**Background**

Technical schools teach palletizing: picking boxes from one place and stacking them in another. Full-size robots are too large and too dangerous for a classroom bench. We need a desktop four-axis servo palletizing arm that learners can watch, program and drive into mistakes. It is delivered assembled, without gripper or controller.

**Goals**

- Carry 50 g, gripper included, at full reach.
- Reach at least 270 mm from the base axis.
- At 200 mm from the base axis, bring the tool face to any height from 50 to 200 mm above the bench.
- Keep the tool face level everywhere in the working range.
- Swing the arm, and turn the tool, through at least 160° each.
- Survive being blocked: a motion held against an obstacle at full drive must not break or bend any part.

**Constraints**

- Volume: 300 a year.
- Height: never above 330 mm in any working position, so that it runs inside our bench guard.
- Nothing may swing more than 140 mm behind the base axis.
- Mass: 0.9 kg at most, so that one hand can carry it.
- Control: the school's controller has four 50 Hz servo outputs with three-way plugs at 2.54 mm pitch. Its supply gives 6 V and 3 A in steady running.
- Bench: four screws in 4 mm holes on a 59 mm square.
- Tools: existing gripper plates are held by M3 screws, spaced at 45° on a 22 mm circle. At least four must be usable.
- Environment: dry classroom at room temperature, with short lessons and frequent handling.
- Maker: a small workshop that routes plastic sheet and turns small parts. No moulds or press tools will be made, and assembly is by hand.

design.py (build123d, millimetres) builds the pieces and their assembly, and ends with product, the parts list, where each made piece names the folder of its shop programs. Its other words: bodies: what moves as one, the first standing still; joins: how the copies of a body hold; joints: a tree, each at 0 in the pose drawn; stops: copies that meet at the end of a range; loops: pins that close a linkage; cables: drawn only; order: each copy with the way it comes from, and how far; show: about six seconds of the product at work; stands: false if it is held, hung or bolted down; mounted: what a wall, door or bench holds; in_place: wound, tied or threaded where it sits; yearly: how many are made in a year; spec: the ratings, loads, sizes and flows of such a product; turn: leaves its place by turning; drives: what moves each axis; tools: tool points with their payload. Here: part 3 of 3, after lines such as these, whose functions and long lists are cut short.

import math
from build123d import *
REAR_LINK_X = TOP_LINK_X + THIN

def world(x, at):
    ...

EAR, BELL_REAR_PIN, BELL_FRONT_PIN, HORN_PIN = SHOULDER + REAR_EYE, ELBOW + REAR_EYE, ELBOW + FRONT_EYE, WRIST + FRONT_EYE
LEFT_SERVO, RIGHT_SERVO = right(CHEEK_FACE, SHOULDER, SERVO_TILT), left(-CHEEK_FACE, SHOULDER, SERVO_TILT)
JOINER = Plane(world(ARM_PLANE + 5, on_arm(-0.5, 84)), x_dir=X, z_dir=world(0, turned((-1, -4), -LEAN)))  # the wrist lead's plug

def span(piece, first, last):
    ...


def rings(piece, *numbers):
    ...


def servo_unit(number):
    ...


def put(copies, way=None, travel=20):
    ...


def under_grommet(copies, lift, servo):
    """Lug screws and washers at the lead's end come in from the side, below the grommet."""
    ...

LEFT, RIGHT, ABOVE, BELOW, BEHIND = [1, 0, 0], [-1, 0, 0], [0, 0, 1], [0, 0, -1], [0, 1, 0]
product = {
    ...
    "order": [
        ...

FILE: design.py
        {"group": "left forearm plate", "steps": [
            put("Forearm plate-1"), put([*rings("Arm bearing", 3), *rings("Link bearing", 2), "Pivot bush-1"], LEFT), put("@left wrist plate", LEFT, 25),
            put([*span("Forearm screw", 1, 2), "Wrist pin-1", "Tail pin-1"], LEFT, 25), put([*span("Forearm standoff", 1, 3), "Pivot spacer-2"], RIGHT, 25),
            put("Link spacer-1", RIGHT), put("Push link-1", RIGHT), put("Pivot spacer-1", RIGHT)]},
        put("@left forearm plate", RIGHT, 40),
        put("Elbow sleeve-1", RIGHT, 30),
        put(["Micro servo case-1", "Micro servo output-1", *span("Micro lid screw", 1, 4)], RIGHT),
        {"group": "right forearm plate", "steps": [put("Forearm plate-2"), put([*rings("Arm bearing", 2), *rings("Link bearing", 1), "Pivot bush-2"], RIGHT)]},
        put("@right forearm plate", RIGHT),
        put([*span("Forearm screw", 3, 4), "Link shim-3", "Servo jaw-2"], RIGHT),
        {"group": "right wrist plate", "steps": [put("Right wrist plate-1"), put(rings("Link bearing", 6), RIGHT)]},
        put("@right wrist plate", RIGHT),
        put([*span("Wrist screw", 3, 4), "Wrist pin-2", "Tail nut-1"], RIGHT),
        put("@flange", BELOW),
        put("Micro horn screw-1", BELOW),
        {"group": "right arm plate", "steps": [put("Right arm plate-1"), put(rings("Arm bearing", 1), RIGHT), put("Elbow bush-2", LEFT)]},
        put("@right arm plate", RIGHT),
        put([*span("Arm screw", 3, 4), "Elbow nut-1"], RIGHT),
        {"group": "crank", "steps": [
            put("Crank-1"), put("Shoulder shaft-1", LEFT), put(rings("Crank bearing", 1), RIGHT), put(rings("Crank bearing", 2), LEFT), put("Crank pin-1", LEFT),
            put("Crank pin clip-1", BEHIND, 12)]},
        {"group": "right side", "steps": [  # the right servo's lug screws stay slack until the shoulder shaft has centred it
            put("Right cheek-1"), put(span("Cheek bush", 3, 4), RIGHT), put(servo_unit(3), RIGHT), under_grommet(span("Lug washer", 9, 10), 3, RIGHT_SERVO),
            under_grommet(span("Lug screw", 5, 6), 13, RIGHT_SERVO), put(span("Lug washer", 11, 12), RIGHT, 35), put(["Lug screw-7", "Stop screw-2"], RIGHT, 50),
            put(span("Lug nut", 5, 8), LEFT), put("Servo horn-3", LEFT), put("Horn centre screw-3", LEFT), put("@crank", LEFT),
            put(span("Crank washer", 1, 4), LEFT, 40), put(span("Crank screw", 1, 4), LEFT, 45)]},
        put("@right side", RIGHT, 55),
        put(span("Cheek screw", 3, 4), RIGHT),
        put("Crank pin nut-1", LEFT, 10),
        {"group": "rear link", "steps": [put("Rear link-1"), put(rings("Link bearing", 5), RIGHT)]},
        put([*span("Link shim", 1, 2), "Horn spacer-1"], LEFT),
        put(span("Link spacer", 2, 3), LEFT),
        {"put": ["@rear link"], "turn": {"at": world(REAR_LINK_X, BELL_REAR_PIN), "axis": LEFT, "angle": 12}, "from": LEFT, "travel": 15},
        put("Ear pin-1", LEFT),
        put("Link shim-4", RIGHT, 7),
        put("Ear nut-1", RIGHT, 7),
        put("Top link-1", LEFT),
        put(span("Link nut", 1, 3), LEFT),
        # The plugs come crimped on their leads. The wrist lead is laid in with the forearm, and the shoulder plugs go through the cheeks' slots
        put("Servo plug-5", BEHIND, 30),
        put("Extension socket-1", list(JOINER.z_dir), 12),
        put(span("Servo plug", 1, 4), BEHIND, 70),
        {"put": ["Deck tie-1", *span("Bundle tie", 1, 2)], "in_place": "tied"},
    ],
    "show": [
        {"move": {"base": -45, "shoulder": 35, "forearm drive": 20}, "seconds": 1},
        {"move": {"shoulder": 72, "forearm drive": 62}, "seconds": 0.9},
        {"move": {"shoulder": 35, "forearm drive": 20}, "seconds": 0.9},
        {"move": {"base": 55, "flange": -90}, "seconds": 1.2},
        {"move": {"shoulder": 72, "forearm drive": 62}, "seconds": 0.9},
        {"move": {"base": 0, "shoulder": 0, "forearm drive": 0, "flange": 0}, "seconds": 1.3},
    ],
    "stands": False,
    "mounted": ["Foot-1"],
    "spec": {"grams": 660, "volts": 6, "mates": [["Tool flange-1", "PCD 22"], ["Foot-1", "holes 59"]]},
}
